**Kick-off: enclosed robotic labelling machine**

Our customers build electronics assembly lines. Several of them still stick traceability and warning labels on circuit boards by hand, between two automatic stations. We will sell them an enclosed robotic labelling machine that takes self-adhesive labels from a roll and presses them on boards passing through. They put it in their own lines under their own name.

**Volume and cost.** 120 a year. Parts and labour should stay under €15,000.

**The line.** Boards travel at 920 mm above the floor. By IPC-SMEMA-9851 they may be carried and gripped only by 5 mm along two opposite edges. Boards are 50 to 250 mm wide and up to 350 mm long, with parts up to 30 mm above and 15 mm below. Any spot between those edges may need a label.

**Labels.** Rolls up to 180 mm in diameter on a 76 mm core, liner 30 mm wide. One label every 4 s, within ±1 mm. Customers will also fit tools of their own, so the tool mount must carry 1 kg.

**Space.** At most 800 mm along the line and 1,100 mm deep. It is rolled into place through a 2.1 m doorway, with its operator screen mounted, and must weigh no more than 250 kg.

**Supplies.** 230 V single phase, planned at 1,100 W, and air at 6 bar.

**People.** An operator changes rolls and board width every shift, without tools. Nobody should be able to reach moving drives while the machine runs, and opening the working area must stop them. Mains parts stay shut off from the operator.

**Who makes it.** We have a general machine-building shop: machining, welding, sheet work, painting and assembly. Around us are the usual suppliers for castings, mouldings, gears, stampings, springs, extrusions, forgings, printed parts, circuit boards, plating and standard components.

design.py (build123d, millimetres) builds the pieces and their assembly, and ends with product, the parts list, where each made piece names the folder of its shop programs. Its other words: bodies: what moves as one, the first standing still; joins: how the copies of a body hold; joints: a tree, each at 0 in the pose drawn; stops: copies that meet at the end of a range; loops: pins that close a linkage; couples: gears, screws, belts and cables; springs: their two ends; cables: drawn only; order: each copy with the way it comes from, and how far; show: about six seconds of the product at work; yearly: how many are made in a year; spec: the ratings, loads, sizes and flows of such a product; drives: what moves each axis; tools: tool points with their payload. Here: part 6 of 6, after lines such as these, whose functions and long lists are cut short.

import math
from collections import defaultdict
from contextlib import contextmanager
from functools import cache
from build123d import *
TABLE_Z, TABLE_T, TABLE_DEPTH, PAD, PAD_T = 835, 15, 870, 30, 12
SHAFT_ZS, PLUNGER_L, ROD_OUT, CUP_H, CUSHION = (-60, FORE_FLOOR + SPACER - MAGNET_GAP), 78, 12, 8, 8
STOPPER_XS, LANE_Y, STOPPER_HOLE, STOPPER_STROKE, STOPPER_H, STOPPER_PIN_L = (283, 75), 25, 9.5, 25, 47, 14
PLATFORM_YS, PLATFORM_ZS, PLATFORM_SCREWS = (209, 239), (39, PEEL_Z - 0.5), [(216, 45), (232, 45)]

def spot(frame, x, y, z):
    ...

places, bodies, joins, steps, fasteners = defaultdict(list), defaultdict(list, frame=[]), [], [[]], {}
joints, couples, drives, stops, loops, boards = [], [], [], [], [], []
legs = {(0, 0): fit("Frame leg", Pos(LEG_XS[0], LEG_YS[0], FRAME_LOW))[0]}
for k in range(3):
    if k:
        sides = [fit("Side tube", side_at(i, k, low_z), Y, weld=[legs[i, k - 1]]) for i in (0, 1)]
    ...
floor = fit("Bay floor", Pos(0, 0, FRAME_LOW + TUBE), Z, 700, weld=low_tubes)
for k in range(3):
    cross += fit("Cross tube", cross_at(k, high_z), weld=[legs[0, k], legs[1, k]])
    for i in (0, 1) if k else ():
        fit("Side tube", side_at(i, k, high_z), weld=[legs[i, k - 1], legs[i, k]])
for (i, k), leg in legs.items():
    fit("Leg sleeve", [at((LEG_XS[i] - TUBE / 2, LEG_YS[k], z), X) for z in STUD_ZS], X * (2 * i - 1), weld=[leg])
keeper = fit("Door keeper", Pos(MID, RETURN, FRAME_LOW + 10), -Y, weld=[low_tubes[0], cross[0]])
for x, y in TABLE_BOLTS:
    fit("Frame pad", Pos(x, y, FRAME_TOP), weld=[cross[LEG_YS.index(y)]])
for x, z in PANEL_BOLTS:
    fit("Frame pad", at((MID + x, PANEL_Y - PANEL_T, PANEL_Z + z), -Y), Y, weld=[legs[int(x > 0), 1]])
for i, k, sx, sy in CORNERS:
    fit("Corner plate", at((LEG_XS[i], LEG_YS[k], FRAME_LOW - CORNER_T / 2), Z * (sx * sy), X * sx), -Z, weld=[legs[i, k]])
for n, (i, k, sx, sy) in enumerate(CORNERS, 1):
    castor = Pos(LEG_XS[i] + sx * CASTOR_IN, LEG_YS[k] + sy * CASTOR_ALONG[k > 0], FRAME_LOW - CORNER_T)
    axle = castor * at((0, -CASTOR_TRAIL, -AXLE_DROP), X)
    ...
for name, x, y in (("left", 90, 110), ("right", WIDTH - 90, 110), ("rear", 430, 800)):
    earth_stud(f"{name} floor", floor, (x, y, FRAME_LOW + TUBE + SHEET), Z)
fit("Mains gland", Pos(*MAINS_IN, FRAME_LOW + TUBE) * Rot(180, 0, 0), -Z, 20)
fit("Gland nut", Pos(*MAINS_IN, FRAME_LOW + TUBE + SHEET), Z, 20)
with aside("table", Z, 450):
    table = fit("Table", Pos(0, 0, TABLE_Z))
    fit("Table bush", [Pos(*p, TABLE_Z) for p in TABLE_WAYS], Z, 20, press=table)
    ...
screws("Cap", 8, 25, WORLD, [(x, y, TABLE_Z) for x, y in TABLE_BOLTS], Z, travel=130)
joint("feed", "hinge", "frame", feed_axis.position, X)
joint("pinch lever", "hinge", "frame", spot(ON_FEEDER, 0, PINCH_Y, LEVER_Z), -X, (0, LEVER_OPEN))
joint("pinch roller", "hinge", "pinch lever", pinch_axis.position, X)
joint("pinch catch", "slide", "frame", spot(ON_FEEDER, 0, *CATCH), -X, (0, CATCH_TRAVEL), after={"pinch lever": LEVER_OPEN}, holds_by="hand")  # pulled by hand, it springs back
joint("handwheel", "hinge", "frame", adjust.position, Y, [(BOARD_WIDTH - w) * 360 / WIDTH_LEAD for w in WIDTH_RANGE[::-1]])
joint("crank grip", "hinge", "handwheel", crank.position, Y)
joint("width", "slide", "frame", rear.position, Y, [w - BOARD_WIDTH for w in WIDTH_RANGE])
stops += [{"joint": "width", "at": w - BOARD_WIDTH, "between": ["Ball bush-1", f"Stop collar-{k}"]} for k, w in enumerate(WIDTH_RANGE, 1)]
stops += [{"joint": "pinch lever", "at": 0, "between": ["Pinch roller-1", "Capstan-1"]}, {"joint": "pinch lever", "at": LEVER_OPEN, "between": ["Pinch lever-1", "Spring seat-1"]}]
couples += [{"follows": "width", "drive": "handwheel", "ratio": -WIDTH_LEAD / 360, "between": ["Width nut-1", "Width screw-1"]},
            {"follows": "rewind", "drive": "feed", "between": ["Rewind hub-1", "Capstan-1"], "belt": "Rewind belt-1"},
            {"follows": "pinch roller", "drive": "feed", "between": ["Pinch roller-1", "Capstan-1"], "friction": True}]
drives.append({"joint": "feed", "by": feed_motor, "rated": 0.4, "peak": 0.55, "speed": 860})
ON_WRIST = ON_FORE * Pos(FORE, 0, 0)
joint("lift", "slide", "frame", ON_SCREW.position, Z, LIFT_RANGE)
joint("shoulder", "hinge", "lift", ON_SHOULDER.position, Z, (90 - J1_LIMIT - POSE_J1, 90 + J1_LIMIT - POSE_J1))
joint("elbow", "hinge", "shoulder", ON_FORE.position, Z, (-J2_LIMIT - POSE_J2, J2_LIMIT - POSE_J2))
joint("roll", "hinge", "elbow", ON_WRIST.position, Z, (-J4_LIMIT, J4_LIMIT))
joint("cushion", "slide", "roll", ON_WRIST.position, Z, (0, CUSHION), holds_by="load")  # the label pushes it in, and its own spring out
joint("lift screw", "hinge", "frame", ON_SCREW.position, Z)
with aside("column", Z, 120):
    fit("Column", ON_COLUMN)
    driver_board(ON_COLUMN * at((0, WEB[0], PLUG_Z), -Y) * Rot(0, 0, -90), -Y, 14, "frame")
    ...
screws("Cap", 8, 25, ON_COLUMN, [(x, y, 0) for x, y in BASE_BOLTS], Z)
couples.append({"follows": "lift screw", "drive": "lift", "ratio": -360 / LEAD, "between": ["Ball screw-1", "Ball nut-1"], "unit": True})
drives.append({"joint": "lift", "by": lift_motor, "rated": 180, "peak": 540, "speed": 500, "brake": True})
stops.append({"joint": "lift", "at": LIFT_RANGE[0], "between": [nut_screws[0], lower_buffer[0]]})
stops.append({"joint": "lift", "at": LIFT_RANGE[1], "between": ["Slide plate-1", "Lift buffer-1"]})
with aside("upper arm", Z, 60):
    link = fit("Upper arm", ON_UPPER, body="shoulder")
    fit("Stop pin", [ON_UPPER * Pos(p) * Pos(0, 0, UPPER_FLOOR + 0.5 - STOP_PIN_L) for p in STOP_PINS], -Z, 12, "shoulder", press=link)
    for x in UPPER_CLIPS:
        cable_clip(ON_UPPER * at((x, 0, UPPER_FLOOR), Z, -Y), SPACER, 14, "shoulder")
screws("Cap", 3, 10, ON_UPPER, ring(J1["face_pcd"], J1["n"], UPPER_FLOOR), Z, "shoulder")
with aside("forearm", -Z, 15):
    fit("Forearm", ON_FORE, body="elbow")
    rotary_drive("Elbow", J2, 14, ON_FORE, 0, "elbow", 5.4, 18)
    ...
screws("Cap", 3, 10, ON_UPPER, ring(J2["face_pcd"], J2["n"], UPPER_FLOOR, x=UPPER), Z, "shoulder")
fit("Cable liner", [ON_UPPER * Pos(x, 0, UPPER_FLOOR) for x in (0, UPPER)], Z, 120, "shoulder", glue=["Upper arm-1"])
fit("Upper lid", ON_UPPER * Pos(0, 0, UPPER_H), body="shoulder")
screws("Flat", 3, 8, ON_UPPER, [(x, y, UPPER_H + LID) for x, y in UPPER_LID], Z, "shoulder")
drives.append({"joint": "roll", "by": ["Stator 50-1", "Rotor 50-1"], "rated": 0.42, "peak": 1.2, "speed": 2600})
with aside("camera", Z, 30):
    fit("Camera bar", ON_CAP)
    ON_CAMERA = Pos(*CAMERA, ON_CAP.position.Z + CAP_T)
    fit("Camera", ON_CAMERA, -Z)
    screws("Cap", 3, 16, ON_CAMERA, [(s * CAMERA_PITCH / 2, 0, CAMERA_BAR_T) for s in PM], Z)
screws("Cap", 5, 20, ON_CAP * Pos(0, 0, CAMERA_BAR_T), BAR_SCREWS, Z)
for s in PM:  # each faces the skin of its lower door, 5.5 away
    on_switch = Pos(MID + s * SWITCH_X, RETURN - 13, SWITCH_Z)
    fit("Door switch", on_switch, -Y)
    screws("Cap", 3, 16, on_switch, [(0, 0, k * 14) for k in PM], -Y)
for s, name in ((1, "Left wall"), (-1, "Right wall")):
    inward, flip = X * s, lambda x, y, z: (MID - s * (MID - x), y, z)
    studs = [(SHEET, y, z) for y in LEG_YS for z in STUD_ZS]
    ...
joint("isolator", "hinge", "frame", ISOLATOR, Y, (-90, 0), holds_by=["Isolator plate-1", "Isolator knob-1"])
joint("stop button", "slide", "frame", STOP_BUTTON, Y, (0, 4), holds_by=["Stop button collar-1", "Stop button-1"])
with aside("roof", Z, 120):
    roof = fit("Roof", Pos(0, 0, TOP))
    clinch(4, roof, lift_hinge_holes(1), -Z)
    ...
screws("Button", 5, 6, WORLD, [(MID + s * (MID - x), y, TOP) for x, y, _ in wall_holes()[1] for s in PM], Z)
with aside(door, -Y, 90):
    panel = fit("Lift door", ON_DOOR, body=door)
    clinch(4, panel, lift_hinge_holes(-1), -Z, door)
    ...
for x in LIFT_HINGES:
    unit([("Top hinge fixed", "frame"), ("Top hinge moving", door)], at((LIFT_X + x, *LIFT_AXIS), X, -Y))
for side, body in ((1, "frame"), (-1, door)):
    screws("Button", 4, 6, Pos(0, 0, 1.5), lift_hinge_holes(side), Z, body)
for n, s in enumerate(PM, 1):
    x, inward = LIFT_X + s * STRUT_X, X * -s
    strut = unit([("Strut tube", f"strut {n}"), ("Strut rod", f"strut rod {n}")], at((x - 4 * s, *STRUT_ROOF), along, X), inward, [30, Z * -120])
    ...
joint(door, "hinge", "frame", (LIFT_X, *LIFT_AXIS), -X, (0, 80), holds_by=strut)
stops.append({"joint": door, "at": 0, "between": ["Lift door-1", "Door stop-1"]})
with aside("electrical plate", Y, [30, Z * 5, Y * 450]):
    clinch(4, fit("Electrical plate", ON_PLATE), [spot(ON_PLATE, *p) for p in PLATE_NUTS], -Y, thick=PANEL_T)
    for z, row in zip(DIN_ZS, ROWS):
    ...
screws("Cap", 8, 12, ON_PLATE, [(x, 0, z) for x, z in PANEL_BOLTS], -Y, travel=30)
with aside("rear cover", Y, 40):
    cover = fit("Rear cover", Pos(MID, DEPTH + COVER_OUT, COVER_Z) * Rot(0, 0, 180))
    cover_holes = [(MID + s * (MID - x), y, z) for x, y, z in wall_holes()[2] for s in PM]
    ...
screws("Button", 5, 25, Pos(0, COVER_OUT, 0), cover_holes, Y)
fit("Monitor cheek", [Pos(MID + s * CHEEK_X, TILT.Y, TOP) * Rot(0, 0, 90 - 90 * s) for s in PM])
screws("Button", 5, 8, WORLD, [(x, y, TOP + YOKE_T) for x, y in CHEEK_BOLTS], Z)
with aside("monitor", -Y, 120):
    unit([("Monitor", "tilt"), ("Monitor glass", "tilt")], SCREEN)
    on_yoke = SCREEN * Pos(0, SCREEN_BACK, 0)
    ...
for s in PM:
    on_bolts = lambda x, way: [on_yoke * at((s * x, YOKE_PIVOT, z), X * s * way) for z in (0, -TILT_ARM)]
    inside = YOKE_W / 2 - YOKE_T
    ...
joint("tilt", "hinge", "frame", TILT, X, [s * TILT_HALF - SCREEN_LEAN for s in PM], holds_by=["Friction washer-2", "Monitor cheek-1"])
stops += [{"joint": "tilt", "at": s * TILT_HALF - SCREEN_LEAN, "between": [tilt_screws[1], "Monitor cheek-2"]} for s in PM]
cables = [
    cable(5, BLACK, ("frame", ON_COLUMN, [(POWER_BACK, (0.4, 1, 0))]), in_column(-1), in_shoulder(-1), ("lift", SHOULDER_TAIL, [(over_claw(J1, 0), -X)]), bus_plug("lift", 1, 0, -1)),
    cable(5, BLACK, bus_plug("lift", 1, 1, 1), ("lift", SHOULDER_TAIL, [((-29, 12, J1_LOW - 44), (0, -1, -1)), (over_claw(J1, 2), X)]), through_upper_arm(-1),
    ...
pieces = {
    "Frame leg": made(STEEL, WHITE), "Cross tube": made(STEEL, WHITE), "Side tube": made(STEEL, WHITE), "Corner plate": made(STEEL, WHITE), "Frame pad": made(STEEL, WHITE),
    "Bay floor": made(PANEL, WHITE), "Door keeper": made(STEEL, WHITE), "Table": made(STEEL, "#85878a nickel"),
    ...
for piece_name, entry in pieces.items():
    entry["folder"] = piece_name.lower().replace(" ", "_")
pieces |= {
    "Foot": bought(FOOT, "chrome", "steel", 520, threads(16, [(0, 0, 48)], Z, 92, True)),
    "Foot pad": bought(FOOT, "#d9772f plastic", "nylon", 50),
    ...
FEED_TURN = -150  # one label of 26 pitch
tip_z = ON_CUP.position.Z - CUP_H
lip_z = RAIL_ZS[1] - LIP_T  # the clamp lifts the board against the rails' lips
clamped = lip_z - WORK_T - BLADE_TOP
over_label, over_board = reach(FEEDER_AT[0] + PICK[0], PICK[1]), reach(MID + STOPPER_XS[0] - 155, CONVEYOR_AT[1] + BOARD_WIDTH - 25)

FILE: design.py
product = {
    "name": "Enclosed robotic labeling machine",
    "yearly": 120,
    "pieces": pieces,
    "bodies": bodies,
    # Screws in the arm, shoulder screws and set screws go in with threadlocker, which also seals the vacuum's M5 threads.
    # Only the roll keeper's set screw stays free in its thread, to be turned by hand; it is locked in its knurled nut alone.
    "joins": joins,
    # The arm's ranges are its own; in the cabinet the controller also keeps it off the walls.
    "joints": joints,
    "stops": stops,
    "loops": loops,
    "couples": couples,
    "drives": drives,
    "springs": [{"copy": "Pinch spring-1", "from": ["pinch lever", list(spring_ends[0])], "to": ["frame", list(spring_ends[1])]}],
    # The arm is rated at its tool shaft, for any nozzle; the 7 mm cup that is fitted holds 3 N, and lifts labels only.
    "tools": [{"on": "Wrist shaft-1", "at": list(spot(ON_CUP, 0, 0, -CUP_H)), "payload_kg": 1}],
    "cables": cables,
    "order": steps[0],
    "show": [
        {"move": {"front belt": 720, "rear belt": 720, "stopper 1": STOPPER_STROKE, "feed": FEED_TURN, **over_label}, "seconds": 1},
        {"move": {"front clamp": clamped, "rear clamp": clamped, "lift": TABLE_Z + PLATFORM_ZS[1] - tip_z}, "seconds": 0.6},
        {"move": {"lift": 40}, "seconds": 0.6},
        {"move": {"roll": 180, **over_board}, "seconds": 1.2},
        {"move": {"lift": TABLE_Z + lip_z - tip_z}, "seconds": 0.5},
        {"move": {"lift": 40, "front clamp": 0, "rear clamp": 0, "stopper 1": 0}, "seconds": 0.5},
        {"move": {"front belt": 1440, "rear belt": 1440, "shoulder": 0, "elbow": 0, "roll": 0, "lift": 0}, "seconds": 1.2},
    ],
    "spec": {"grams": 200000, "volts": 230, "watts": 1100,
             "flows": [{"of": "air", "bar": 0.8, "in": list(spot(ON_CUP, 0, 0, -5)), "out": list(spot(ON_WRIST, -15, 0, SHAFT_ZS[1] + 14)), "bore": 1.2}]},
}
